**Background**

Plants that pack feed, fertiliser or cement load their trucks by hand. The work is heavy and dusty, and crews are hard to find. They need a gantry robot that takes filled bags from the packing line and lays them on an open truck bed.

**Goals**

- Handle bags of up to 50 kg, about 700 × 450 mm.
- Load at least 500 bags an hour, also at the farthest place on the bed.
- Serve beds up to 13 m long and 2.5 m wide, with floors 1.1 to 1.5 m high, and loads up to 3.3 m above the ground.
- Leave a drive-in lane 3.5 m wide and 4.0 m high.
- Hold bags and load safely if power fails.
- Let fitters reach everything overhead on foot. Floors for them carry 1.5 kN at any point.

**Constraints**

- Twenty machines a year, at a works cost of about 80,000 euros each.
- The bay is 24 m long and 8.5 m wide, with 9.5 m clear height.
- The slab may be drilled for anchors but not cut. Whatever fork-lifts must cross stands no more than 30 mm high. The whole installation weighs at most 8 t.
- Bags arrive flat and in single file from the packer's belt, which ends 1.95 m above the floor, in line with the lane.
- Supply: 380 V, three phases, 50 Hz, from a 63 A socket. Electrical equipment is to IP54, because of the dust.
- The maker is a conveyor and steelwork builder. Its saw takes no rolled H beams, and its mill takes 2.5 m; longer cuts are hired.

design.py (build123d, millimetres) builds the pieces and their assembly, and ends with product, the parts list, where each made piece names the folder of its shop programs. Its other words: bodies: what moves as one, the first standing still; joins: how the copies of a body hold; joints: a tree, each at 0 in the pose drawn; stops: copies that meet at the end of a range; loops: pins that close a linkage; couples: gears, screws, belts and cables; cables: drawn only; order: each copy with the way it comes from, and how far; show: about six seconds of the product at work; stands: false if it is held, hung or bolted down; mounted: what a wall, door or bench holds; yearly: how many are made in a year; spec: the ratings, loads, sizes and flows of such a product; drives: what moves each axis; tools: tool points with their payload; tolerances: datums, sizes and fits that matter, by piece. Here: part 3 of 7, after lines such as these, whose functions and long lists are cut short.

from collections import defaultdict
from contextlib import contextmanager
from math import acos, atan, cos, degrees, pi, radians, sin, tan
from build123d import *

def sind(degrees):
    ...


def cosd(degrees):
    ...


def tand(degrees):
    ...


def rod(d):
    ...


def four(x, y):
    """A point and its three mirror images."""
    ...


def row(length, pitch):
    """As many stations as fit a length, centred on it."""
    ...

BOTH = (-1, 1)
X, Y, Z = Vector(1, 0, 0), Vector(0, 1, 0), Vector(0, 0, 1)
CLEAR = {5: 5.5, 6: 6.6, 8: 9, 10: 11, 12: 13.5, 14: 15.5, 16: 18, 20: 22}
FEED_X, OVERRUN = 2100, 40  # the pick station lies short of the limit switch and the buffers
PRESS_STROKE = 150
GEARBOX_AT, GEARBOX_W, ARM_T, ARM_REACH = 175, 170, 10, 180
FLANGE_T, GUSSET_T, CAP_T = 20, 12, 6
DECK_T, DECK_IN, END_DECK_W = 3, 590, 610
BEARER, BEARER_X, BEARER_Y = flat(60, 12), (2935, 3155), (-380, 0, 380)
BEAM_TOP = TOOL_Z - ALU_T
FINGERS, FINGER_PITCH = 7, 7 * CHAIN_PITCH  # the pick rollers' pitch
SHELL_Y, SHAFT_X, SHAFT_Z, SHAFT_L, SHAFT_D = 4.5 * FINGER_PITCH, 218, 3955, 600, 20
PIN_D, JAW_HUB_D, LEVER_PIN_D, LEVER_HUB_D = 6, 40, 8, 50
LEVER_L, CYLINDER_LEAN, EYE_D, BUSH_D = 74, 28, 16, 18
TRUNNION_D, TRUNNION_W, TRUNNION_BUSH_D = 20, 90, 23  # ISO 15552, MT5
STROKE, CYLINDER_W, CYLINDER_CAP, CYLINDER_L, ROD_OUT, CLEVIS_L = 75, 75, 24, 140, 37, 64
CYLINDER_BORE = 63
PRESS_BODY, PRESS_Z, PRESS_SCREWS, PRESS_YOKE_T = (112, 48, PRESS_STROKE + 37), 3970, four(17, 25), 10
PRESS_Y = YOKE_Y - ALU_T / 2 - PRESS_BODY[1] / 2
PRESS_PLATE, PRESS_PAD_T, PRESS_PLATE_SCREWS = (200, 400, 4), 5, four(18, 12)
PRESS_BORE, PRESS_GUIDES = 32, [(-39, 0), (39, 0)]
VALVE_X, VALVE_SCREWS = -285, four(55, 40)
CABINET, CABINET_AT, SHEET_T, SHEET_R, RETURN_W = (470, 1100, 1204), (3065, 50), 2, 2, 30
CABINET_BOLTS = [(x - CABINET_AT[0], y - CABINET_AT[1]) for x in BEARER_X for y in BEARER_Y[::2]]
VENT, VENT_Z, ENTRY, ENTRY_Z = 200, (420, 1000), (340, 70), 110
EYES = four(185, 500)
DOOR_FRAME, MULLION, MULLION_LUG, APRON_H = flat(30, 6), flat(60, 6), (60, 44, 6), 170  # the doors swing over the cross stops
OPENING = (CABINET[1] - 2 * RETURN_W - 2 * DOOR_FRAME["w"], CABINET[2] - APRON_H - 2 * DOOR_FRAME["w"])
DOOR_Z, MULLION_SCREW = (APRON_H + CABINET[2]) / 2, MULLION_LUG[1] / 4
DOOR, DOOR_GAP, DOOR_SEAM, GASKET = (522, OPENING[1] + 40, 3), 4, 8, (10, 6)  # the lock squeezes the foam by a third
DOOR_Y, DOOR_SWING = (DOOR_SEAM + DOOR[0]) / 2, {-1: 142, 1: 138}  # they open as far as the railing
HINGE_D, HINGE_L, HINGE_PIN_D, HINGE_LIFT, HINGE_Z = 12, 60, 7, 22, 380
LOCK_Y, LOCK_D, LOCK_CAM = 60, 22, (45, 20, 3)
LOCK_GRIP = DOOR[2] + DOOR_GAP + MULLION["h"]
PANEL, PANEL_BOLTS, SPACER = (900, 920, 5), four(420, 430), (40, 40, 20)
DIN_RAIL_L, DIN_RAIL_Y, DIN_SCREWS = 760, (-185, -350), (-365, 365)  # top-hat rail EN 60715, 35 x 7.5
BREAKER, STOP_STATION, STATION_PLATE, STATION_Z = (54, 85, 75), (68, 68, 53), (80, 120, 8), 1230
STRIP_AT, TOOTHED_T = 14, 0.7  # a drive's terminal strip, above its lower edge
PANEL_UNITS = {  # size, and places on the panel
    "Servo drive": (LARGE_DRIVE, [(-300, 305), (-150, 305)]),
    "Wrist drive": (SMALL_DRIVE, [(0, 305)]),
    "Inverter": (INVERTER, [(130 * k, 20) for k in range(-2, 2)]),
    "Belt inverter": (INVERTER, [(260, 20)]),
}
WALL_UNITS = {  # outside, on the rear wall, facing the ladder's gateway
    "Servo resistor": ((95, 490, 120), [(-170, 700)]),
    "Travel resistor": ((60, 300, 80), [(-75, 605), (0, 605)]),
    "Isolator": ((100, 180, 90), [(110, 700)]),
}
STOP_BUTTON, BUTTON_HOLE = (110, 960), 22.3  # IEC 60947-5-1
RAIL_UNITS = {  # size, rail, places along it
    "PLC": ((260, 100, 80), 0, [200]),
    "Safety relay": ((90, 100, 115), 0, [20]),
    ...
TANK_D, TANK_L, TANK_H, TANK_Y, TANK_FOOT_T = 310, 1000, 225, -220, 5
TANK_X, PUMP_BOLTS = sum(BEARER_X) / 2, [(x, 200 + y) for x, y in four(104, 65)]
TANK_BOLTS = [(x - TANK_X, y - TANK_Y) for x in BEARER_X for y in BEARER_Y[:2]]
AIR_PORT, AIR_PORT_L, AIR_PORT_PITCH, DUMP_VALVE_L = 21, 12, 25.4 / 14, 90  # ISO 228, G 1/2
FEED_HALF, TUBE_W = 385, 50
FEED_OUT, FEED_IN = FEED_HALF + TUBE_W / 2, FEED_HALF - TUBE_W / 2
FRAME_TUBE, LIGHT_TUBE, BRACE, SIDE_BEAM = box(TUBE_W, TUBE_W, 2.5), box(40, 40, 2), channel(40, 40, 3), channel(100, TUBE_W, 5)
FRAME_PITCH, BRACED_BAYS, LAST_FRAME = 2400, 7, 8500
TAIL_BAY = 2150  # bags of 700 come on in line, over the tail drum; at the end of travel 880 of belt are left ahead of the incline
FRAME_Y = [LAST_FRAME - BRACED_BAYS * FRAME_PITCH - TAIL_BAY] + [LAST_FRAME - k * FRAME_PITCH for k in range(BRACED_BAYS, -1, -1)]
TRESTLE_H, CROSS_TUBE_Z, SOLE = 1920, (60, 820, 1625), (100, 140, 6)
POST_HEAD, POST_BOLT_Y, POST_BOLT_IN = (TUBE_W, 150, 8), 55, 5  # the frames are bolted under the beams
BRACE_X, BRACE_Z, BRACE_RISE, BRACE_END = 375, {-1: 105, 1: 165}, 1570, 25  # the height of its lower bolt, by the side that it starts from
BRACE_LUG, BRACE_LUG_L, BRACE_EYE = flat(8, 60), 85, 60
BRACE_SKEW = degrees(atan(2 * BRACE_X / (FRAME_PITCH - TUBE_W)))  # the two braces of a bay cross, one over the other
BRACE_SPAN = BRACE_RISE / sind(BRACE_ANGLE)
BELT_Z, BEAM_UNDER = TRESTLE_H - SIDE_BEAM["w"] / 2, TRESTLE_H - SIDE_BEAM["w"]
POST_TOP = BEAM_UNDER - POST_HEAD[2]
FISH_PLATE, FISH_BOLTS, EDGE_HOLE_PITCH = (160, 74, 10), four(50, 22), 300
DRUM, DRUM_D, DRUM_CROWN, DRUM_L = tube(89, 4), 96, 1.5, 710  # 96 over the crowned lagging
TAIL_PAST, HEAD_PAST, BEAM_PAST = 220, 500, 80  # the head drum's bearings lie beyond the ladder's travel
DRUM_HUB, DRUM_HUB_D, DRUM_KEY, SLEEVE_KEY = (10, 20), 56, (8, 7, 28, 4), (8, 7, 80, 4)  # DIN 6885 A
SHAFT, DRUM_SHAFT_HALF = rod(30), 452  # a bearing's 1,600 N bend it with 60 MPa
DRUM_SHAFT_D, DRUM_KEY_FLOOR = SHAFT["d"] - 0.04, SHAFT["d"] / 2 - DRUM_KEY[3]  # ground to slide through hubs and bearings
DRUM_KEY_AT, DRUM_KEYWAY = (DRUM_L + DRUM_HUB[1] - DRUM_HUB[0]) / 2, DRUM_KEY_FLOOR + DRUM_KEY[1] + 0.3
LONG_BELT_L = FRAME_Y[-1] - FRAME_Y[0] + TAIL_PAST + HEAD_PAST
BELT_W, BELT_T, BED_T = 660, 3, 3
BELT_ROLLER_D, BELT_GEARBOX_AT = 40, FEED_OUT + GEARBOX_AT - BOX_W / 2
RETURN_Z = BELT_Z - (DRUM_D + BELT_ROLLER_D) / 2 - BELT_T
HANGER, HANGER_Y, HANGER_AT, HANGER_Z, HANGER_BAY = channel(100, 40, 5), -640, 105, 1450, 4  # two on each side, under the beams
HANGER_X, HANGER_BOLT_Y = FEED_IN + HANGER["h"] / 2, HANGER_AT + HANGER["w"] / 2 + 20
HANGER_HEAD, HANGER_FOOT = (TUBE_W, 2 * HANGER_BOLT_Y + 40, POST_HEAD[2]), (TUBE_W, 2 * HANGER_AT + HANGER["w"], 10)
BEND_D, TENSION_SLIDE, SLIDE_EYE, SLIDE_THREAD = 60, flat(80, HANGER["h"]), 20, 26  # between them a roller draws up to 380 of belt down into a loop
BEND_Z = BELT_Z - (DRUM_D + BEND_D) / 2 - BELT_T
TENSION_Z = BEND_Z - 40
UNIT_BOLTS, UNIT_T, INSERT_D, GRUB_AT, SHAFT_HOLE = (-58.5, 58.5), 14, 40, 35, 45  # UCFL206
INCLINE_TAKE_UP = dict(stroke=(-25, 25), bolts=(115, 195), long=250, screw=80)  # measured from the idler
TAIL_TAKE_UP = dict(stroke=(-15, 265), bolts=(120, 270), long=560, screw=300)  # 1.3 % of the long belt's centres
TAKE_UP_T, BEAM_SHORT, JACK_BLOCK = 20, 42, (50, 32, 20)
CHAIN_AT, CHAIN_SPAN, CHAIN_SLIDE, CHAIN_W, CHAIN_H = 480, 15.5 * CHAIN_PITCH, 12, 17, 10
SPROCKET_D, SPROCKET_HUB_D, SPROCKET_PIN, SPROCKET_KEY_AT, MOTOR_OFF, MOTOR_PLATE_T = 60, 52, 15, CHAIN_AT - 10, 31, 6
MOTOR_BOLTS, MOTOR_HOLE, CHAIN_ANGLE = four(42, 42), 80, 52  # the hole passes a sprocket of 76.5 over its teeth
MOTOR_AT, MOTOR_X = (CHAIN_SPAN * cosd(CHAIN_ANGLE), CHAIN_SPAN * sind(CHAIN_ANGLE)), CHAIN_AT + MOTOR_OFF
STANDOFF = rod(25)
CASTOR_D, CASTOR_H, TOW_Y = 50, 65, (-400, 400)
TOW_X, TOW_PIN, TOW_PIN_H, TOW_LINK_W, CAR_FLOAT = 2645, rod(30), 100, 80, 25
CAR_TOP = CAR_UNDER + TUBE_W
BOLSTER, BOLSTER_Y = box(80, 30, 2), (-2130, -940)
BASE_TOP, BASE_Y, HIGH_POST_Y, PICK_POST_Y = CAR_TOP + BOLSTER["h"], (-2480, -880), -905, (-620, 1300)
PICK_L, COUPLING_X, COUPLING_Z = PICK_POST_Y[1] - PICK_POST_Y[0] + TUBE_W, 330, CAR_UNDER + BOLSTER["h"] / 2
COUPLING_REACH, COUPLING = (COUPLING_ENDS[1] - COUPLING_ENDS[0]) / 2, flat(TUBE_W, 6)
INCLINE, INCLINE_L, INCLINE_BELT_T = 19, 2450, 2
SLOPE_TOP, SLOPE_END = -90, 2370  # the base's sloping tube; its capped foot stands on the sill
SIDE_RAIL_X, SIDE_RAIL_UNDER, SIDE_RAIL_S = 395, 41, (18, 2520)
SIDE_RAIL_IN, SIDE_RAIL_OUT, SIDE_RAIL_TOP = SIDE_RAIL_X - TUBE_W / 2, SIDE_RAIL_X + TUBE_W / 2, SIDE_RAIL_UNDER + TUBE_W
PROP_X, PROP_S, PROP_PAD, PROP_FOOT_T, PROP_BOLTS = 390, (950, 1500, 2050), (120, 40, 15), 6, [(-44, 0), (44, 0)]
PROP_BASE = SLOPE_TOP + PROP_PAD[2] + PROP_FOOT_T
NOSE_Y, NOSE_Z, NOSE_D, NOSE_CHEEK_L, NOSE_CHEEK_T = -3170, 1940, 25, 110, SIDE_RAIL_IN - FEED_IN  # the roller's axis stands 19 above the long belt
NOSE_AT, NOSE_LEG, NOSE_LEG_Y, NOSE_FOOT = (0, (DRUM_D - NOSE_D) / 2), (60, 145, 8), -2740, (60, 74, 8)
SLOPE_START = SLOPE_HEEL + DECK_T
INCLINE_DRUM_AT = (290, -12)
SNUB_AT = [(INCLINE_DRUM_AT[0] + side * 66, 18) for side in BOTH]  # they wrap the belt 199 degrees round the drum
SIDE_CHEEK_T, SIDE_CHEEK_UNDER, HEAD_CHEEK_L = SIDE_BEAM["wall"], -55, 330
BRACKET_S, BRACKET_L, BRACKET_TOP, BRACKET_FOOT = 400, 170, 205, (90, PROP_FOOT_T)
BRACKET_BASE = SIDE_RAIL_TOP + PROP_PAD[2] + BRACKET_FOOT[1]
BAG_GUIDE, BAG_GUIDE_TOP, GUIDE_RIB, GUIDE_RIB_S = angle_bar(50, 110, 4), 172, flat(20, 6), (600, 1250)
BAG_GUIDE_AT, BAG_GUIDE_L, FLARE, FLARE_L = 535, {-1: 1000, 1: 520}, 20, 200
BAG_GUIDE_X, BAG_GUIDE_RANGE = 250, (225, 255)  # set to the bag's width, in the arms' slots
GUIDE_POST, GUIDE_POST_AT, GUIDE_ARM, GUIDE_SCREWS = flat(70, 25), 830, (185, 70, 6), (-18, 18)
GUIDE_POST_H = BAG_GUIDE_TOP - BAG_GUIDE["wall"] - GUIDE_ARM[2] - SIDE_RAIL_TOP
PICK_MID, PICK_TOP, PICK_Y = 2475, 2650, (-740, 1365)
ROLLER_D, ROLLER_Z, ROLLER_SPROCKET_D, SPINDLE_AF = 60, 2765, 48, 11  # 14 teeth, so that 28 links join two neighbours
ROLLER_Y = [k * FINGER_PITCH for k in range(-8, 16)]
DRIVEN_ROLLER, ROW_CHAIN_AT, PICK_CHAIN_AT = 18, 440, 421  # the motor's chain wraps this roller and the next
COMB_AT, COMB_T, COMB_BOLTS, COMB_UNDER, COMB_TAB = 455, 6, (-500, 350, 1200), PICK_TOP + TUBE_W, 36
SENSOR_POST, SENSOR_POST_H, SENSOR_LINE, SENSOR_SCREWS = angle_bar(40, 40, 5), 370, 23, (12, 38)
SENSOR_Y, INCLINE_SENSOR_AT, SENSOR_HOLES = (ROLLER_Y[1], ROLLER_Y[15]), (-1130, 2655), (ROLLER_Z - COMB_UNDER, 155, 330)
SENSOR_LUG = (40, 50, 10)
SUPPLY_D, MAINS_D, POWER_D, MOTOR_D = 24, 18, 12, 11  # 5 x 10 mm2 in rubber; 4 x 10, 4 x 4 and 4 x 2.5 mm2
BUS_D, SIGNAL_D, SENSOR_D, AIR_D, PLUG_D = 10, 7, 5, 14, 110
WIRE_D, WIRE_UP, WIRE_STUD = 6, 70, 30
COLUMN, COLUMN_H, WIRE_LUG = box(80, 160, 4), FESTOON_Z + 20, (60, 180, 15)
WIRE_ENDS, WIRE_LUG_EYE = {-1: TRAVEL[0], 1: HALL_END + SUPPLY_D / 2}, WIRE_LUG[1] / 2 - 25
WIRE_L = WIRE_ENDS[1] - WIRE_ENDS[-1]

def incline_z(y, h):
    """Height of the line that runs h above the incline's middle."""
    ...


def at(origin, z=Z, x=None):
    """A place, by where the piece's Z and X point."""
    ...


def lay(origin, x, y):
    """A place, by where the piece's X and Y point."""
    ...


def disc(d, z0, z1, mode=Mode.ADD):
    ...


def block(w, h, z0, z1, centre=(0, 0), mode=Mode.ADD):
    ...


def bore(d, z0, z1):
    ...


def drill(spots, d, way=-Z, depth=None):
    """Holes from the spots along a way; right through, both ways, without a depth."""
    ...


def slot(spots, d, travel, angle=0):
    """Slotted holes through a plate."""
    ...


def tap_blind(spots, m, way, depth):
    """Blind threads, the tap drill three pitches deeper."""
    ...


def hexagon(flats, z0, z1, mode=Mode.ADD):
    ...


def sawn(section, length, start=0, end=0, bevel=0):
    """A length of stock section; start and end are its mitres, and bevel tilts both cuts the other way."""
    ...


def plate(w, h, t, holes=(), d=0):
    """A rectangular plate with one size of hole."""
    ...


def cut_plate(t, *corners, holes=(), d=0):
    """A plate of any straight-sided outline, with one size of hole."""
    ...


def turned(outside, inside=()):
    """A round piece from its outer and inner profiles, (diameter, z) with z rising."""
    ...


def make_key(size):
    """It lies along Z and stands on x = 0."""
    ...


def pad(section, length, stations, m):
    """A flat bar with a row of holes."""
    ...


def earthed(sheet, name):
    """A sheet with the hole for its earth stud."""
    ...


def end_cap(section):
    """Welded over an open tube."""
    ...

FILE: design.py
def make_jaw_cylinder():
    """Front face on z = 0, rod toward +Z, trunnions along Y, ports toward +X."""
    with BuildPart() as barrel:
        block(CYLINDER_W, CYLINDER_W, -CYLINDER_CAP, 0)
        block(CYLINDER_W, CYLINDER_W, -CYLINDER_L, CYLINDER_CAP - CYLINDER_L)
        fillet(barrel.edges().filter_by(Axis.Z), 6)
        disc(CYLINDER_BORE + 7, -CYLINDER_L, 0)
        with Locations(*four(28.25, 28.25)):  # tie rods
            disc(8, -CYLINDER_L, 0)
        disc(45, 0, 26)
        with Locations(at((0, 0, -CYLINDER_CAP / 2), Y)):
            Cylinder(CYLINDER_CAP / 2 + 1, TRUNNION_W)
            Cylinder(TRUNNION_D / 2 - 0.03, TRUNNION_W + 2 * TRUNNION_D)
        with Locations(*[at((0, 0, z), X) for z in (-CYLINDER_CAP / 2, CYLINDER_CAP / 2 - CYLINDER_L)]):
            disc(19, 0, 58)  # flow controls, G1/4
        with Locations((-37, 0, -62), (-37, 0, CYLINDER_CAP + 4 - CYLINDER_L)):
            block(8, 10, 0, 25)  # reed switches
        bore(CYLINDER_BORE, CYLINDER_CAP - CYLINDER_L, -CYLINDER_CAP)
        bore(20.1, -CYLINDER_CAP, 26)
    return barrel.part


def make_jaw_piston():
    with BuildPart() as piston:
        disc(CYLINDER_BORE - 0.1, CYLINDER_CAP - CYLINDER_L + 0.1, -CYLINDER_CAP - STROKE - 0.1)
        disc(20, CYLINDER_CAP - CYLINDER_L + 1, ROD_OUT)
        disc(16, ROD_OUT, ROD_OUT + 28)
    return piston.part


def make_rod_clevis():
    """ISO 8140, M16 x 1.5."""
    with BuildPart() as clevis:
        disc(26, 0, 22)
        block(32, 32, 22, CLEVIS_L + 19)
        chamfer(clevis.edges().filter_by(Axis.Y).group_by(Axis.Z)[-1], 8)
        block(32, 16, CLEVIS_L / 2, CLEVIS_L + 19, mode=Mode.SUBTRACT)
        bore(16, 0, CLEVIS_L / 2)
        drill([(0, 0, CLEVIS_L)], EYE_D, Y)
    return clevis.part


def make_clevis_pin():
    return turned([(EYE_D - 1, -16), (EYE_D - 0.04, -15.5), (EYE_D - 0.04, 16), (21, 16), (21, 18)])


PRESS_THREADS = [(x, PRESS_BODY[1] / 2, BEAM_TOP - PRESS_Z + z) for x, z in PRESS_SCREWS]


def make_press_cylinder():
    with BuildPart() as body:
        block(*PRESS_BODY[:2], 0, PRESS_BODY[2])
        chamfer(body.edges().filter_by(Axis.Z), 3)
        drill(PRESS_GUIDES, 20.1)
        bore(16.1, 0, 12)
        bore(PRESS_BORE, 12, 24 + PRESS_STROKE)
        drill(PRESS_THREADS, 6, -Y, 12)
    return body.part


def make_press_ram():
    with BuildPart() as ram:
        block(110, 44, -PRESS_YOKE_T, 0)
        with Locations(*PRESS_GUIDES):
            disc(20, 0, PRESS_STROKE + 50)
        disc(16, 0, 13 + PRESS_STROKE)
        disc(PRESS_BORE - 0.1, 12 + PRESS_STROKE, 24 + PRESS_STROKE)
        drill([(*spot, -PRESS_YOKE_T) for spot in PRESS_PLATE_SCREWS], 6, Z, PRESS_YOKE_T)
    return ram.part


def press_shoe(t):
    with BuildPart() as shoe:
        with BuildSketch():
            RectangleRounded(*PRESS_PLATE[:2], 30)
            with Locations(*four(45, 120)):
                SlotOverall(110, 45, rotation=90, mode=Mode.SUBTRACT)
        extrude(amount=t / 2, both=True)
    return shoe.part


def make_press_plate():
    with BuildPart() as shoe:
        add(press_shoe(PRESS_PLATE[2]))
        drill([(x, PRESS_Y + y) for x, y in PRESS_PLATE_SCREWS], CLEAR[6])
    return shoe.part


def make_press_pad():
    """With the tines it holds a bag lengthwise by about 450 N; the wrist's fastest turn pulls with 200."""
    with BuildPart() as sole:
        add(press_shoe(PRESS_PAD_T))
        drill([(x, PRESS_Y + y) for x, y in PRESS_PLATE_SCREWS], 14)
    return sole.part


def make_valve_terminal():
    with BuildPart() as valves:
        block(140, 120, 0, 35)
        with GridLocations(0, 19, 1, 6):
            block(120, 17, 35, 70)
        disc(56, 35, 100)  # hose gland
        disc(72, 100, 140)
        drill([(*spot, 0) for spot in VALVE_SCREWS], 6, Z, 14)
    return valves.part


# ---------------------------------------------------------------- cabinet and compressor

def unit_screws(size):
    return [(0, side * (size[1] / 2 + 10)) for side in BOTH]


WALL_STUDS = [(x, z + off) for size, spots in WALL_UNITS.values() for x, z in spots for _, off in unit_screws(size)]


def make_cabinet_shell():
    """Back and sides in one folded sheet; it opens toward -X."""
    deep, wide, high = CABINET
    with BuildPart() as shell:
        with BuildSketch():
            RectangleRounded(deep, wide, SHEET_R + SHEET_T)
            RectangleRounded(deep - 2 * SHEET_T, wide - 2 * SHEET_T, SHEET_R, mode=Mode.SUBTRACT)
            with Locations((-deep / 2, 0)):
                Rectangle(4 * SHEET_T, wide - 2 * RETURN_W, mode=Mode.SUBTRACT)
        extrude(amount=high)
        with Locations(*[(0, -wide / 2, z) for z in VENT_Z]):
            Box(VENT, 4 * SHEET_T, VENT, mode=Mode.SUBTRACT)
        with Locations((0, wide / 2, ENTRY_Z)):
            Box(ENTRY[0], 4 * SHEET_T, ENTRY[1], mode=Mode.SUBTRACT)
        with Locations(lay((0, wide / 2, 0), -X, Z)):
            drill(WALL_STUDS, 6, depth=SHEET_T)
            drill([STOP_BUTTON], BUTTON_HOLE, depth=SHEET_T)
    return shell.part


def make_cabinet_floor():
    return earthed(plate(*CABINET[:2], DECK_T, CABINET_BOLTS, CLEAR[10]), "floor")


def make_cabinet_roof():
    return plate(*CABINET[:2], DECK_T, EYES, CLEAR[12])


def make_cabinet_apron():
    return plate(CABINET[1] - 2 * RETURN_W, APRON_H, SHEET_T)


def make_cabinet_lintel():
    return sawn(DOOR_FRAME, CABINET[1] - 2 * RETURN_W)


def make_cabinet_jamb():
    return sawn(DOOR_FRAME, OPENING[1])


def make_mullion():
    """It unscrews, to let the panel in."""
    return pad(MULLION, OPENING[1], [MULLION_SCREW, OPENING[1] - MULLION_SCREW], CLEAR[6])


def make_mullion_lug():
    return plate(*MULLION_LUG, [(0, MULLION_SCREW)], 6)


def make_cabinet_door():
    """Its hinges lie toward +X."""
    return earthed(plate(*DOOR, [(LOCK_Y - DOOR_Y, 0)], LOCK_D + 0.2), "door")


def make_door_gasket():
    (wide, thick), clear = GASKET, (OPENING[0] - MULLION["w"]) / 2
    with BuildPart() as gasket:
        with Locations(((MULLION["w"] + clear) / 2 - DOOR_Y, 0)):
            block(clear + 2 * wide, OPENING[1] + 2 * wide, 0, thick)
            block(clear, OPENING[1], 0, thick, mode=Mode.SUBTRACT)
    return gasket.part


def make_hinge_foot():
    """Its welding rib lies toward X."""
    with BuildPart() as foot:
        add(turned([(HINGE_D / 2, -HINGE_L / 2), (HINGE_D, 4 - HINGE_L / 2), (HINGE_D, 0), (HINGE_PIN_D, 0), (HINGE_PIN_D, HINGE_LIFT - 1), (HINGE_PIN_D - 2, HINGE_LIFT)]))
        block(HINGE_D / 2, 10, 4 - HINGE_L / 2, 0, (HINGE_D / 4, 0))
    return foot.part


def make_hinge_head():
    socket = HINGE_PIN_D + 0.1
    return turned([(HINGE_D, 0), (HINGE_D, HINGE_L / 2 - 4), (HINGE_D / 2, HINGE_L / 2)], [(socket, 0), (socket, HINGE_LIFT + 1), (0, HINGE_LIFT + 1), (0, HINGE_L / 2)])


def make_lock_barrel():
    return turned([(LOCK_D, 0.1 - LOCK_GRIP), (LOCK_D, 0), (30, 0), (28, 5)], [(12.1, 0.1 - LOCK_GRIP), (12.1, 5)])


def make_lock_handle():
    """It hangs along X when the door is locked."""
    with BuildPart() as handle:
        disc(12, -LOCK_GRIP, 6)
        disc(26, 5.05, 36)
        block(110, 18, 24, 36, (55, 0))
        block(8, 8, -LOCK_GRIP - LOCK_CAM[2], 0)
    return handle.part


def make_lock_cam():
    """Its bevelled edges draw the door in."""
    long, wide, thick = LOCK_CAM
    with BuildPart() as cam:
        with BuildSketch(Plane.YZ):
            with Locations((0, -LOCK_GRIP - thick / 2)):
                Trapezoid(wide + 4, thick, 20)
                Rectangle(wide + 2, thick, mode=Mode.INTERSECT)
        extrude(amount=long)
        disc(wide, -LOCK_GRIP - thick, -LOCK_GRIP)
        block(8, 8, -LOCK_GRIP - thick, 0, mode=Mode.SUBTRACT)
    return cam.part


def make_stop_button():
    return turned([(22.2, -45), (22.2, 0), (30, 0), (30, 18), (40, 18), (40, 28), (30, 33)])


def make_switch_box(size, m, knob):
    """A switch in a case of its own, with a round knob."""
    w, h, deep = size
    with BuildPart() as case:
        block(w, h, 0, deep)
        fillet(case.edges().filter_by(Axis.Z), 6)
        block(w, h + 36, 0, 4)
        drill(unit_screws(size), CLEAR[m])
        disc(0.7 * knob, deep, deep + 18)
        disc(knob, deep + 18, deep + 30)
    return case.part


def make_station_plate():
    return plate(*STATION_PLATE, unit_screws(STOP_STATION), 5)


def make_spacer_block():
    return plate(*SPACER, [(0, 0)], 8)


def make_mounting_panel():
    with BuildPart() as panel:
        add(earthed(plate(*PANEL, PANEL_BOLTS, CLEAR[8]), "panel"))
        for size, spots in PANEL_UNITS.values():
            with Locations(*spots):
                drill(unit_screws(size), 5)
        drill([(x, y) for x in DIN_SCREWS for y in DIN_RAIL_Y], 5)
    return panel.part


def make_panel_unit(size, m=5):
    """A drive on its back plate, with heat sink, keypad and terminal strip."""
    w, h, deep = size
    with BuildPart() as unit:
        block(w, h + 36, 0, 4)
        drill(unit_screws(size), CLEAR[m])
        block(w, h, 4, deep - 8)
        with GridLocations(10, 0, w // 10 - 1, 1):
            block(7, h, 6, 0.45 * deep, mode=Mode.SUBTRACT)
        block(w * 0.6, h / 5, deep - 8, deep - 4, (0, h / 4))
        block(w * 0.8, 18, deep - 8, deep, (0, STRIP_AT - h / 2))
    return unit.part


def make_din_rail():
    with BuildPart() as rail:
        block(DIN_RAIL_L, 27, 0, 7.5)
        block(DIN_RAIL_L, 35, 6.5, 7.5)
        block(DIN_RAIL_L, 25, 1, 7.5, mode=Mode.SUBTRACT)
        drill([(x, 0) for x in DIN_SCREWS], CLEAR[5])
    return rail.part


def rail_terminals(name, side):
    w, h, deep = RAIL_UNITS[name][0]
    return [(x - w / 2, side * h * 0.38, deep * 0.7) for x in row(w, 18)]


def make_rail_unit(name):
    """A device that clips on the top-hat rail, its terminals on both shoulders."""
    w, h, deep = RAIL_UNITS[name][0]
    with BuildPart() as unit:
        block(w, h, 3, deep * 0.7)
        block(w, h / 2, 3, deep)
        block(w, 35, 3, 7.5, mode=Mode.SUBTRACT)
        drill(rail_terminals(name, -1) + rail_terminals(name, 1), 6, depth=4)
    return unit.part


def make_vent():
    """A louvred filter that clips into its square cut-out."""
    with BuildPart() as vent:
        block(VENT + 30, VENT + 30, 0, 10)
        block(VENT, VENT, -40, 0)
        with GridLocations(0, 18, 1, 11):
            block(VENT, 10, 4, 10, mode=Mode.SUBTRACT)
        bore(VENT - 15, -40, 5)
    return vent.part


def make_filter_fan():
    with BuildPart() as fan:
        add(make_vent())
        disc(70, -75, -10)
        with PolarLocations(VENT / 4, 4, 45):
            block(VENT / 2, 25, -38, -32)
    return fan.part


def make_cable_entry():
    with BuildPart() as frame:
        block(ENTRY[0] + 24, ENTRY[1] + 24, 0, 15)
        block(*ENTRY, -8, 0)
        block(ENTRY[0] - 12, ENTRY[1] - 12, -8, 15, mode=Mode.SUBTRACT)
    return frame.part


def make_supply_plug():
    return turned([(45, 0), (55, 40), (80, 60), (80, 170), (PLUG_D, 170), (PLUG_D, 195), (70, 195), (70, 260)], [(0, 0), (0, 200), (62, 200), (62, 260)])


def make_desk_plug():
    return turned([(16, 0), (22, 15), (22, 45), (28, 45), (28, 70)], [(0, 0), (0, 55), (23, 55), (23, 70)])


def make_air_coupler():
    return turned([(14, 0), (14, 20), (24, 20), (24, 58), (20, 60)])


def make_eye_bolt():
    """DIN 580, M12."""
    with BuildPart() as eye:
        disc(12, -20, 0)
        disc(30, 0, 9)
        with Locations(at((0, 0, 28), Y)):
            Torus(21, 6)
    return eye.part


def make_compressor():
    """The receiver lies along Y, with the motor across its saddle."""
    top = TANK_H + TANK_D / 2
    with BuildPart() as unit:
        with Locations(at((0, 0, TANK_H), Y, -Z)):
            Cylinder(TANK_D / 2, TANK_L)
        fillet(unit.edges().filter_by(GeomType.CIRCLE), 110)
        with Locations(*[(0, y - TANK_Y) for y in BEARER_Y[:2]]):
            block(270, 50, 0, TANK_FOOT_T)
            block(160, 40, 0, 110)
        drill([(*spot, 0) for spot in TANK_BOLTS], CLEAR[10], Z, TANK_FOOT_T)
        drill([(0, TANK_L / 2, TANK_H)], AIR_PORT, -Y, AIR_PORT_L + 3)
        block(250, 680, top - 50, top + 20)
        drill([(*spot, top + 20) for spot in PUMP_BOLTS], 10, depth=20)
        block(150, 130, top, top + 60, (0, -220))
        with Locations(at((0, -220, top + 125), X, Z)):
            disc(150, -170, 70)
            disc(170, 70, 150)
            with PolarLocations(76, 16):
                block(18, 6, -120, 70)
            block(50, 90, -80, 30, (95, 0))  # terminal box and pressure switch
    return unit.part


def make_compressor_pump():
    """Twin-cylinder pump with its belt guard, on the saddle."""
    with BuildPart() as pump:
        block(170, 170, 0, 140, (0, 200))
        block(240, 170, 0, TANK_FOOT_T, (0, 200))
        drill(PUMP_BOLTS, CLEAR[10])
        with Locations(*[at((0, 200, 100), (0, side * sind(35), cosd(35)), X) for side in BOTH]):
            disc(70, 0, 170)
            for z in range(90, 180, 20):
                block(100, 100, z, z + 8)
        with Locations(at((0, 200, 105), X)):
            disc(40, -180, 0)
        with BuildSketch(Plane.YZ.offset(-212)):
            with Locations((0, 105)):
                SlotOverall(600, 170)
        extrude(amount=40)
    return pump.part


def make_dump_valve():
    """On its nipple, with the coil along X."""
    with BuildPart() as valve:
        disc(AIR_PORT, -AIR_PORT_L, DUMP_VALVE_L)
        hexagon(27, 0, 15)
        block(55, 50, 15, 70)
        block(50, 32, 25, 60, (50, 0))
        with Locations(at((0, 0, 42), -X)):
            disc(24, 0, 75)  # silencer
        bore(10, -AIR_PORT_L, DUMP_VALVE_L)
    return valve.part


def make_festoon_column():
    return sawn(COLUMN, COLUMN_H)


def make_column_cap():
    return end_cap(COLUMN)


def make_wire_lug():
    return plate(*WIRE_LUG, [(0, WIRE_LUG_EYE)], CLEAR[12])


def make_festoon_wire():
    """Along Z, with a swaged stud at each end and a turnbuckle."""
    with BuildPart() as wire:
        disc(WIRE_D, 0, WIRE_L)
        with Locations(Pos(0, 0, 0), at((0, 0, WIRE_L), -Z)):
            disc(12, -WIRE_STUD, 70)
        for z in (0, WIRE_L - 10):
            hexagon(19, z, z + 10)
        hexagon(22, 150, 400)
    return wire.part


def make_festoon_trolley():
    """About the wire, which runs along X; the cables lie in its saddle."""
    sheave = 36
    with BuildPart() as trolley:
        block(40, 20, -45, 45)
        block(40, 12, -WIRE_D / 2 - 1, 45, mode=Mode.SUBTRACT)
        with Locations(at((0, 0, sheave / 2), Y)):
            Cylinder(sheave / 2, 12)
            Torus(sheave / 2, WIRE_D / 2 + 0.1, mode=Mode.SUBTRACT)
        block(30, 80, -WIRE_UP - SUPPLY_D / 2 - 8, -45)
        block(30, 70, -WIRE_UP - SUPPLY_D / 2, -52, mode=Mode.SUBTRACT)
    return trolley.part


# ---------------------------------------------------------------- trestle conveyor and feeder car

def make_sole_plate():
    return plate(*SOLE, [(0, -52), (0, 52)], CLEAR[12])


def make_trestle_post():
    with BuildPart() as post:
        add(sawn(FRAME_TUBE, POST_TOP - SOLE[2]))
        drill([(0, 0, RETURN_Z - SOLE[2])], CLEAR[8], X)
    return post.part


def make_cross_tube():
    return sawn(FRAME_TUBE, 2 * FEED_IN)


def make_post_head():
    return plate(*POST_HEAD, [(-POST_BOLT_IN, side * POST_BOLT_Y) for side in BOTH], CLEAR[10])


def make_brace_lug():
    with BuildPart() as lug:
        add(sawn(BRACE_LUG, BRACE_LUG_L, BRACE_SKEW))
        drill([(0, 0, BRACE_EYE)], CLEAR[10], X)
    return lug.part


def make_trestle_brace():
    """From its lower bolt; its web lies on the two lugs."""
    with BuildPart() as brace:
        add(Pos(0, 0, -BRACE_END) * sawn(BRACE, BRACE_SPAN + 2 * BRACE_END))
        drill([(0, 0, 0), (0, 0, BRACE_SPAN)], CLEAR[10] + 1, Y)
    return brace.part


def flange_holes(stations, flanges=(-1,)):
    """Through a beam's lower flange, which lies toward -X; through both in a beam that is turned over for the other side."""
    for side in flanges:
        drill([(side * SIDE_BEAM["w"] / 2, TUBE_W / 2 + POST_BOLT_IN, z) for z in stations], CLEAR[10] + 1, X * -side, SIDE_BEAM["wall"])


def fish_holes(end, way):
    """For the fish plate at one end of a beam."""
    drill([(x, 0, end + along) for along, x in FISH_BOLTS if along * way > 0], CLEAR[10], Y)


def make_side_beam():
    with BuildPart() as beam:
        add(sawn(SIDE_BEAM, FRAME_PITCH))
        fish_holes(0, 1)
        fish_holes(FRAME_PITCH, -1)
        flange_holes([POST_BOLT_Y, FRAME_PITCH - POST_BOLT_Y])
        drill([(SIDE_BEAM["w"] / 2 - 14, 0, z) for z in row(FRAME_PITCH, EDGE_HOLE_PITCH)], CLEAR[8], Y)
    return beam.part


def make_hanger_beam():
    """The side beam over the hangers; it fits either side."""
    stations = [HANGER_Y + side * HANGER_BOLT_Y - FRAME_Y[HANGER_BAY] for side in BOTH]
    with BuildPart() as beam:
        add(make_side_beam())
        flange_holes(stations + [FRAME_PITCH - z for z in stations])
    return beam.part


def make_hanger():
    with BuildPart() as hanger:
        add(sawn(HANGER, POST_TOP - HANGER_Z))
        drill([(0, 0, BEND_Z - HANGER_Z)], CLEAR[8], Y)
    return hanger.part


def make_hanger_head():
    return plate(*HANGER_HEAD, [(-POST_BOLT_IN, side * HANGER_BOLT_Y) for side in BOTH], CLEAR[10])


def make_hanger_foot():
    return plate(*HANGER_FOOT, [(HANGER_X - FEED_HALF, 0)], CLEAR[16])


def make_hanger_bar():
    return sawn(LIGHT_TUBE, 2 * FEED_IN)


def make_tension_slide():
    """It runs between two hangers, its X upward; the draw screw is locked in its foot."""
    length = 2 * HANGER_AT - HANGER["w"] - 2
    with BuildPart() as slide:
        add(Pos(0, 0, -length / 2) * sawn(TENSION_SLIDE, length))
        drill([(SLIDE_EYE, 0, 0)], CLEAR[8], Y)
        tap_blind([(-TENSION_SLIDE["w"] / 2, 0, 0)], 16, X, SLIDE_THREAD + 4)
    return slide.part


def make_fish_plate():
    return plate(*FISH_PLATE, FISH_BOLTS, 10)


def drum_seat(z, x=0):
    drill([(x, 0, z)], SHAFT_HOLE, Y)
    drill([(x, 0, z + along) for along in UNIT_BOLTS], CLEAR[14], Y)


def make_drum_beam():
    with BuildPart() as beam:
        add(sawn(SIDE_BEAM, FRAME_PITCH + HEAD_PAST + BEAM_PAST))
        fish_holes(0, 1)
        flange_holes([POST_BOLT_Y, FRAME_PITCH - POST_BOLT_Y], BOTH)
        drum_seat(FRAME_PITCH + HEAD_PAST)
    return beam.part


def make_tail_beam():
    idler = TAIL_BAY + TAIL_PAST
    with BuildPart() as beam:
        add(sawn(SIDE_BEAM, idler - BEAM_SHORT))
        fish_holes(0, 1)
        flange_holes([POST_BOLT_Y, TAIL_BAY - POST_BOLT_Y], BOTH)
        drill([(0, 0, idler - s) for s in TAIL_TAKE_UP["bolts"]], CLEAR[14], Y)
    return beam.part


def make_side_rail():
    return sawn(FRAME_TUBE, SIDE_RAIL_S[1] - SIDE_RAIL_S[0])

def make_drum_cheek():
    """It hangs under the side rail; its lower edge runs level over the trestle."""
    start, end, chin = 115, 380, -10
    with BuildPart() as cheek:
        add(cut_plate(SIDE_CHEEK_T, (start, chin), (start + (chin - SIDE_CHEEK_UNDER) / tand(INCLINE), SIDE_CHEEK_UNDER), (end, SIDE_CHEEK_UNDER),
                      (end, SIDE_RAIL_UNDER), (start, SIDE_RAIL_UNDER), holes=SNUB_AT, d=CLEAR[8]))
        with Locations(INCLINE_DRUM_AT):
            Hole(SHAFT_HOLE / 2)
            drill([(s, 0) for s in UNIT_BOLTS], CLEAR[14])
    return cheek.part


def make_head_cheek():
    """It carries the idler's take-up."""
    start, end = INCLINE_L - HEAD_CHEEK_L, INCLINE_L - BEAM_SHORT
    return cut_plate(SIDE_CHEEK_T, (start, SIDE_CHEEK_UNDER), (end, SIDE_CHEEK_UNDER), (end, SIDE_RAIL_UNDER), (start, SIDE_RAIL_UNDER),
                     holes=[(INCLINE_L - s, 0) for s in INCLINE_TAKE_UP["bolts"]], d=CLEAR[14])


def make_prop():
    return sawn(LIGHT_TUBE, (SIDE_RAIL_UNDER - PROP_BASE) / cosd(INCLINE), INCLINE, INCLINE)


def make_prop_foot():
    return plate(*PROP_PAD[:2], PROP_FOOT_T, PROP_BOLTS, CLEAR[10])


def make_prop_pad():
    return plate(*PROP_PAD, PROP_BOLTS, 10)


def make_nose_leg():
    return plate(*NOSE_LEG, [(0, z - NOSE_LEG[1] / 2) for z in (25, 55, 85)], 16)


def make_nose_foot():
    return plate(*NOSE_FOOT)


def make_nose_cheek():
    """It carries the nose roller ahead of the side rail."""
    tip, chin, top = -NOSE_D / 2, NOSE_AT[1] - NOSE_D / 2, SIDE_RAIL_TOP - 10
    return cut_plate(NOSE_CHEEK_T, (tip, chin), (NOSE_CHEEK_L, chin), (NOSE_CHEEK_L, top), (SIDE_RAIL_S[0], top), (tip, chin + NOSE_D), holes=[NOSE_AT], d=CLEAR[8])


def make_roller_spacer():
    with BuildPart() as spacer:
        add(sawn(STANDOFF, TUBE_W - SIDE_BEAM["wall"]))
        Hole(CLEAR[8] / 2)
    return spacer.part


def take_up_plate(size):
    """About the idler's shaft. A jack screw pushes it along X, and two bolts clamp it."""
    near, far = map(sum, zip(size["bolts"], size["stroke"]))
    with BuildPart() as slider:
        with BuildSketch():
            with Locations(((BEAM_PAST - size["long"]) / 2, 0)):
                RectangleRounded(BEAM_PAST + size["long"], 80, 15)
        extrude(amount=TAKE_UP_T / 2, both=True)
        Hole(SHAFT_HOLE / 2)
        drill([(x, 0) for x in UNIT_BOLTS], 14)
        slot([(-(near + far) / 2, 0)], CLEAR[14], far - near)
    return slider.part


def make_take_up_plate():
    return take_up_plate(INCLINE_TAKE_UP)


def make_tail_plate():
    return take_up_plate(TAIL_TAKE_UP)


def make_jack_block():
    return plate(*JACK_BLOCK, [(0, 0)], 16)


def make_slider_bed():
    return plate(2 * FEED_IN, FRAME_PITCH, BED_T)


def make_tail_bed():
    return plate(2 * FEED_IN, TAIL_BAY, BED_T)


def make_incline_bed():
    """Its y runs uphill from the nose roller; it is notched for the nose cheeks."""
    half = [(FEED_IN, NOSE_D / 2), (FEED_IN, NOSE_CHEEK_L + 1), (SIDE_RAIL_IN, NOSE_CHEEK_L + 1), (SIDE_RAIL_IN, INCLINE_L - DRUM_D / 2 + INCLINE_TAKE_UP["stroke"][0])]
    return cut_plate(BED_T, *half, *[(-x, y) for x, y in half[::-1]])


def make_drum_tube():
    return sawn(DRUM, DRUM_L)


def make_drum_lagging():
    """Crowned, so that the belt tracks."""
    return turned([(DRUM_D - DRUM_CROWN, 0), (DRUM_D, DRUM_L / 4), (DRUM_D, 0.75 * DRUM_L), (DRUM_D - DRUM_CROWN, DRUM_L)], [(DRUM["d"], 0), (DRUM["d"], DRUM_L)])


DRUM_BORE = DRUM["d"] - 2 * DRUM["wall"] - 0.1
DRUM_HUB_OUTSIDE = [(DRUM_BORE - 2, -DRUM_HUB[0]), (DRUM_BORE, 1 - DRUM_HUB[0]), (DRUM_BORE, 0), (DRUM_HUB_D, 0), (DRUM_HUB_D, DRUM_HUB[1] - 1), (DRUM_HUB_D - 2, DRUM_HUB[1])]
DRUM_HUB_INSIDE = [(SHAFT["d"], -DRUM_HUB[0]), (SHAFT["d"], DRUM_HUB[1] - 0.5), (SHAFT["d"] + 1, DRUM_HUB[1])]


def make_drum_hub():
    with BuildPart() as hub:
        add(turned(DRUM_HUB_OUTSIDE, DRUM_HUB_INSIDE))
        block(DRUM_KEYWAY, DRUM_KEY[0], -DRUM_HUB[0], DRUM_HUB[1], (DRUM_KEYWAY / 2, 0), Mode.SUBTRACT)
        drill([(DRUM_HUB_D / 2, 0, DRUM_HUB[1] / 2)], 8, -X, DRUM_HUB_D / 2)
    return hub.part


HUB_SEATS = [(DRUM_KEY, DRUM_KEY_FLOOR, side * DRUM_KEY_AT) for side in BOTH]
SPROCKET_SEAT, SLEEVE_SEAT = (DRUM_KEY, DRUM_KEY_FLOOR, SPROCKET_KEY_AT), (SLEEVE_KEY, DRUM_KEY_FLOOR, BELT_GEARBOX_AT + GEARBOX_W / 2)


def keyed_shaft(start, end, seats):
    with BuildPart() as shaft:
        add(Pos(0, 0, start) * sawn(rod(DRUM_SHAFT_D), end - start))
        for key, floor, z in seats:
            add(Pos(floor, 0, z) * make_key(key), mode=Mode.SUBTRACT)
    return shaft.part


def make_idler_shaft():
    return keyed_shaft(-DRUM_SHAFT_HALF - TAKE_UP_T, DRUM_SHAFT_HALF + TAKE_UP_T, HUB_SEATS)


def make_drum_shaft():
    return keyed_shaft(-DRUM_SHAFT_HALF, CHAIN_AT + 8, [*HUB_SEATS, SPROCKET_SEAT])


def make_head_shaft():
    end = BELT_GEARBOX_AT + GEARBOX_W
    with BuildPart() as shaft:
        add(keyed_shaft(-DRUM_SHAFT_HALF, end, [*HUB_SEATS, SLEEVE_SEAT]))
        tap_blind([(0, 0, end)], 12, -Z, 24)
    return shaft.part


def make_bearing_unit():
    with BuildPart() as housing:
        with BuildSketch():
            SlotCenterToCenter(UNIT_BOLTS[1] - UNIT_BOLTS[0], 31)
            Polygon((-64, -14), (0, -39), (64, -14), (64, 14), (0, 39), (-64, 14), align=None)
        extrude(amount=UNIT_T)
        disc(80, 0, 31)
        with Locations(at((0, 0, 23), Y)):
            disc(6, 0, 48)  # grease nipple
        Hole(INSERT_D / 2 + 0.05)
        bore(48, 12, 24)
        drill([(x, 0) for x in UNIT_BOLTS], 16)
    return housing.part


def make_bearing_insert():
    with BuildPart() as insert:
        disc(INSERT_D, 2, 40)
        disc(47.9, 12.05, 23.95)
        Hole(SHAFT["d"] / 2)
        drill([(0, 0, GRUB_AT)], 6, Y, INSERT_D)
    return insert.part


def make_loop(wheels, thick, wide):
    """An endless belt or chain that runs anticlockwise round wheels (x, y, d); one of negative d presses on it from outside."""
    centres = [Vector(x, y) for x, y, _ in wheels]
    with BuildPart() as loop:
        with BuildSketch():
            for grow, mode in ((thick, Mode.ADD), (0, Mode.SUBTRACT)):
                radii = [d / 2 + grow for *_, d in wheels]
                spans = [centre - centres[k - 1] for k, centre in enumerate(centres)]
                normals = [span.normalized().rotate(Axis.Z, -degrees(acos((radii[k - 1] - radii[k]) / span.length))) for k, span in enumerate(spans)]
                with BuildLine():
                    for k, leaving in enumerate(normals):
                        centre, r, arriving = centres[k - 1], radii[k - 1], normals[k - 1]
                        crest = (leaving - arriving).cross(Z).normalized() * abs(r)
                        ThreePointArc(centre + arriving * r, centre + crest, centre + leaving * r)
                        Line(centre + leaving * r, centres[k] + leaving * radii[k])
                make_face(mode=mode)
        extrude(amount=wide / 2, both=True)
    return loop.part


def make_chain(*wheels):
    return make_loop(wheels, CHAIN_H, CHAIN_W)


def make_long_belt():
    """From the head drum, its y downward. The return run passes over two bend rollers and under the tension roller."""
    middle = LAST_FRAME + HEAD_PAST - HANGER_Y
    bends = [(middle - side * HANGER_AT, BELT_Z - BEND_Z, -BEND_D - 2 * BELT_T) for side in BOTH]
    return make_loop([(0, 0, DRUM_D), (LONG_BELT_L, 0, DRUM_D), bends[0], (middle, BELT_Z - TENSION_Z, BEND_D), bends[1]], BELT_T, BELT_W)


def make_incline_belt():
    """Round the nose roller, between two snub rollers to its drive drum, and up to the idler."""
    snubs = [(*spot, -BELT_ROLLER_D - 2 * INCLINE_BELT_T) for spot in SNUB_AT]
    return make_loop([(*NOSE_AT, NOSE_D), snubs[0], (*INCLINE_DRUM_AT, DRUM_D), snubs[1], (INCLINE_L, 0, DRUM_D)], INCLINE_BELT_T, BELT_W)


def make_belt_roller(d, half):
    with BuildPart() as roller:
        disc(d, 10 - half, half - 10)
        Hole(7.55)
    return roller.part


def make_belt_spindle(half):
    """Tapped at both ends."""
    with BuildPart() as spindle:
        disc(15, 0, half)
        disc(18, half - 9.95, half)
        bore(8, half - 20, half)
        mirror(about=Plane.XY)
    return spindle.part


def make_sprocket():
    with BuildPart() as sprocket:
        disc(SPROCKET_D, -4, 4)
        disc(JAW_HUB_D, -25, 0)
        Hole(SHAFT_D / 2)
        drill([(0, 0, -SPROCKET_PIN)], PIN_D, X)
    return sprocket.part


def make_drum_sprocket():
    with BuildPart() as sprocket:
        disc(SPROCKET_D, -4, 4)
        disc(SPROCKET_HUB_D, -25, 0)
        Hole(SHAFT["d"] / 2)
        block(DRUM_KEYWAY, DRUM_KEY[0], -25, 4, (DRUM_KEYWAY / 2, 0), Mode.SUBTRACT)
        drill([(0, 0, -SPROCKET_PIN)], 8, X, SPROCKET_HUB_D)
    return sprocket.part


def make_conveyor_gearmotor():
    """Its face on z = 0; the motor lies along X."""
    with BuildPart() as case:
        block(130, 110, 0, 130)
        fillet(case.edges().filter_by(Axis.Z), 12)
        with Locations(at((0, 0, 70), X, Z)):
            disc(112, 60, 230)
            with PolarLocations(56, 16):
                block(10, 4, 80, 230)
            disc(128, 230, 290)
            block(40, 70, 100, 175, (72, 0))
        bore(25, 0, 100)
        bore(70, 30, 80)
        drill([(*spot, 0) for spot in MOTOR_BOLTS], 8, Z, 16)
    return case.part


def make_gearmotor_shaft():
    with BuildPart() as output:
        disc(24.9, 25 - MOTOR_OFF, 99)
        disc(69, 30.05, 79.95)
        disc(SHAFT_D, -MOTOR_OFF - 4, 0)
        drill([(0, 0, SPROCKET_PIN - MOTOR_OFF)], PIN_D, X)
    return output.part


def make_motor_bracket():
    """The gearmotor's seat, in the incline's own measures."""
    motor = Vector(INCLINE_DRUM_AT) + Vector(MOTOR_AT)
    with BuildPart() as bracket:
        with BuildSketch():
            with Locations((BRACKET_S, motor.Y)):
                Rectangle(BRACKET_L, 2 * (BRACKET_TOP - motor.Y))
        extrude(amount=MOTOR_PLATE_T / 2, both=True)
        with Locations(motor):
            Hole(MOTOR_HOLE / 2)
            drill(MOTOR_BOLTS, CLEAR[8])
    return bracket.part


def make_bracket_foot():
    """It slides on its pad to tighten the chain."""
    with BuildPart() as foot:
        add(plate(BRACKET_L, *BRACKET_FOOT))
        slot([(s, (BRACKET_FOOT[0] - TUBE_W) / 2) for s, _ in PROP_BOLTS], CLEAR[10], CHAIN_SLIDE)
    return foot.part


def make_bracket_gusset():
    reach, high = MOTOR_X - MOTOR_PLATE_T - SIDE_RAIL_IN, BRACKET_TOP - BRACKET_BASE
    return cut_plate(MOTOR_PLATE_T, (0, 0), (reach, 0), (reach, high), (reach - 35, high), (0, 10))


def make_comb_spacer():
    with BuildPart() as spacer:
        add(sawn(STANDOFF, COMB_AT - FEED_OUT))
        tap_blind([(0, 0, COMB_AT - FEED_OUT)], 8, -Z, 18)
    return spacer.part


def make_car_sill():
    return sawn(FRAME_TUBE, BASE_Y[1] - BASE_Y[0])


def make_high_post():
    return sawn(FRAME_TUBE, incline_z(HIGH_POST_Y, SLOPE_TOP - TUBE_W) - BASE_TOP, 0, INCLINE)


def make_car_brace():
    return sawn(FRAME_TUBE, SLOPE_END - SLOPE_START)


def make_base_wedge():
    """It runs the sloping tube out on the sill, at a sharper angle than the saw mitres"""
    return cut_plate(FLANGE_T, (0, 0), (0, TUBE_W), (-TUBE_W / tand(INCLINE), TUBE_W))


def make_bolster():
    return sawn(BOLSTER, 2 * FEED_OUT)


def make_bolster_cap():
    return end_cap(BOLSTER)


def make_coupling_lug():
    return pad(COUPLING, COUPLING_REACH + COUPLING["w"] / 2, [COUPLING_REACH], CLEAR[10])


def make_guide_post():
    with BuildPart() as post:
        add(sawn(GUIDE_POST, GUIDE_POST_H))
        tap_blind([(s, 0, GUIDE_POST_H) for s in GUIDE_SCREWS], 10, -Z, 18)
    return post.part


def make_guide_rib():
    return sawn(GUIDE_RIB, GUIDE_RIB_S[1] - GUIDE_RIB_S[0])


GUIDE_ARM_AT = BAG_GUIDE["wall"] + GUIDE_ARM[0] / 2


def make_guide_arm():
    narrow, wide = BAG_GUIDE_RANGE
    with BuildPart() as arm:
        add(plate(*GUIDE_ARM))
        slot([(SIDE_RAIL_X - GUIDE_ARM_AT - (narrow + wide) / 2, s) for s in GUIDE_SCREWS], CLEAR[10], wide - narrow)
    return arm.part


def make_guide_flare():
    return sawn(BAG_GUIDE, FLARE_L, FLARE / 2, -FLARE / 2)


def make_long_bag_guide():
    return sawn(BAG_GUIDE, BAG_GUIDE_L[-1], 0, -FLARE / 2)


def make_short_bag_guide():
    return sawn(BAG_GUIDE, BAG_GUIDE_L[1], FLARE / 2)


def make_pick_post():
    return sawn(FRAME_TUBE, PICK_TOP - CAR_TOP)


def make_pick_rail():
    return sawn(FRAME_TUBE, PICK_POST_Y[1] - PICK_POST_Y[0] - TUBE_W)


def make_pick_beam():
    return sawn(FRAME_TUBE, PICK_L)


def make_tow_link():
    """About its eye, which slides up and down the pin as the trestle's height strays."""
    with BuildPart() as link:
        with BuildSketch():
            Circle(TOW_LINK_W / 2)
            Rectangle(TOW_X - FEED_X - FEED_OUT, TOW_LINK_W, align=(Align.MAX, Align.CENTER))
        extrude(amount=FLANGE_T / 2, both=True)
        Hole(TOW_PIN["d"] / 2 + 0.5)
    return link.part


def make_tow_pin():
    return sawn(TOW_PIN, TOW_PIN_H)


def make_pick_motor_plate():
    """About the motor's shaft; it stands between the pick station's rail and beam."""
    low, high = PICK_MID + TUBE_W / 2 - ROLLER_Z + CHAIN_SPAN, PICK_TOP - ROLLER_Z + CHAIN_SPAN
    with BuildPart() as seat:
        add(cut_plate(MOTOR_PLATE_T, (-75, low), (75, low), (75, high), (-75, high)))
        Hole(MOTOR_HOLE / 2)
        slot(MOTOR_BOLTS, CLEAR[8], CHAIN_SLIDE, 90)
    return seat.part


def make_roller_comb():
    """Its y = 0 is the rollers' height; dust falls out through the notches."""
    tabs = [(y, PICK_TOP + TUBE_W / 2 - ROLLER_Z) for y in COMB_BOLTS]
    with BuildPart() as comb:
        with BuildSketch():
            with Locations((PICK_Y[0], COMB_UNDER - ROLLER_Z)):
                Rectangle(PICK_Y[1] - PICK_Y[0], ROLLER_Z + 20 - COMB_UNDER, align=Align.MIN)
            with Locations(*[(y, COMB_UNDER - ROLLER_Z) for y in COMB_BOLTS]):
                SlotCenterToCenter(TUBE_W, COMB_TAB, rotation=90)
            with Locations(*[(y + FINGER_PITCH / 2, 20) for y in ROLLER_Y[:-1]]):
                SlotOverall(90, 40, rotation=90, mode=Mode.SUBTRACT)
            with Locations(*[(y, 0) for y in ROLLER_Y]):
                RegularPolygon(SPINDLE_AF / 2 + 0.15, 6, major_radius=False, mode=Mode.SUBTRACT)
        extrude(amount=COMB_T / 2, both=True)
        drill(tabs, CLEAR[8])
        drill([(y, COMB_UNDER + z - ROLLER_Z) for y in SENSOR_Y for z in SENSOR_SCREWS], 6)
    return comb.part


def make_sensor_post():
    """On the pick station its lowest sensor hole passes a roller's spindle."""
    with BuildPart() as post:
        add(sawn(SENSOR_POST, SENSOR_POST_H))
        drill([(SENSOR_LINE, 0, z) for z in SENSOR_SCREWS], CLEAR[6], Y)
        drill([(SENSOR_LINE, 0, z) for z in SENSOR_HOLES], 18, Y)
    return post.part


def make_sensor_lug():
    return plate(*SENSOR_LUG, [(0, z - SENSOR_LUG[1] / 2) for z in SENSOR_SCREWS], 6)


def make_pick_roller():
    with BuildPart() as roller:
        disc(ROLLER_D, 12 - PICK_CHAIN_AT, COMB_AT - 4)
        disc(30, 4 - COMB_AT, 0)
        for z in (ROW_CHAIN_AT, PICK_CHAIN_AT):
            disc(ROLLER_SPROCKET_D, -z - 3, 3 - z)
        Hole(7.55)
        bore(ROLLER_D - 3, 33 - PICK_CHAIN_AT, COMB_AT - 25)
    return roller.part


def make_roller_spindle():
    with BuildPart() as spindle:
        hexagon(SPINDLE_AF, -COMB_AT - COMB_T - 3, COMB_AT + COMB_T + 3)
        disc(15, -COMB_AT, COMB_AT)
        disc(20, -COMB_AT, 3.95 - COMB_AT)
        disc(20, COMB_AT - 3.95, COMB_AT)
    return spindle.part


def make_castor_fork():
    """About its axle, which lies along X."""
    top = CASTOR_H - CASTOR_D / 2
    with BuildPart() as fork:
        block(32, 36, -12, top)
        block(24.2, 36, -12, top - 5, mode=Mode.SUBTRACT)
        block(40, 70, top - 5, top)
        Cylinder(5, 38, rotation=(0, 90, 0))
    return fork.part


# ---------------------------------------------------------------- the fitter's list: places, joins and order

PLACES, BODIES = defaultdict(list), defaultdict(list, ground=[])
JOINS, JOINTS, COUPLES, LOOPS, STOPS, DRIVES, ANCHORED = [], [], [], [], [], [], []
BENCHES = [[]]  # the steps of the machine, and of each group that is being built aside


def triple(vector):
    return [round(v, 6) + 0.0 for v in Vector(vector)]


def own(place, way=Z):
    """A piece's own direction, in the product."""
    return (place * Pos(way)).position - place.position


def note(piece, body, place):
    PLACES[piece].append(place)
    BODIES[body].append(f"{piece}-{len(PLACES[piece])}")
    return BODIES[body][-1]


def step(copies, way=Z, travel=60):
    """A way is a direction, or a list of straight moves from the place outward."""
    BENCHES[-1].append({"put": copies, **({"path": [triple(move) for move in way]} if isinstance(way, list) else {"from": triple(way), "travel": travel})})
    return copies


def put(piece, body, place, way=Z, travel=60, **joins):
    """Fits one copy, which comes from the given way; weld=[...], press=[...] or clamp=[...] join it."""
    copy = step([note(piece, body, place)], way, travel)[0]
    for kind, others in joins.items():
        join(kind, copy, *others)
    return copy


def join(kind, copy, *others):
    JOINS.extend([copy, other, kind] for other in others)


def fasten(piece, body, face, spots, travel=65):
    """Screws, bolts or nuts at spots on a face; they come in along its normal."""
    return step([note(piece, body, face * Pos(*spot)) for spot in spots], own(face), travel)


def close_tube(cap, body, tube_name, *ends):
    """Caps the last tube of that name, at these places along it."""
    place, tube_copy = PLACES[tube_name][-1], f"{tube_name}-{len(PLACES[tube_name])}"
    sides = [1 if z else -1 for z in ends]
    return [put(cap, body, place * Pos(0, 0, z + side * DECK_T / 2), own(place) * side, 20, weld=[tube_copy]) for z, side in zip(ends, sides)]


def wind(piece, body, place):
    """A belt or chain that is closed in its place."""
    BENCHES[-1].append({"put": [note(piece, body, place)], "in_place": "wound"})
    return BODIES[body][-1]


@contextmanager
def aside(name, way=Z, travel=300):
    BENCHES.append([])
    yield
    steps = BENCHES.pop()
    BENCHES[-1].append({"group": name, "steps": steps})
    step(["@" + name], way, travel)


def joint(name, kind, on, moves, place, **more):
    JOINTS.append({"name": name, "type": kind, "on": on, "moves": moves, "at": triple(place.position), "axis": triple(own(place)), **more})


def spins(name, on, place):
    joint(name, "hinge", on, name, place)


SIDE, END = {-1: "left", 1: "right"}, {-1: "front", 1: "rear"}
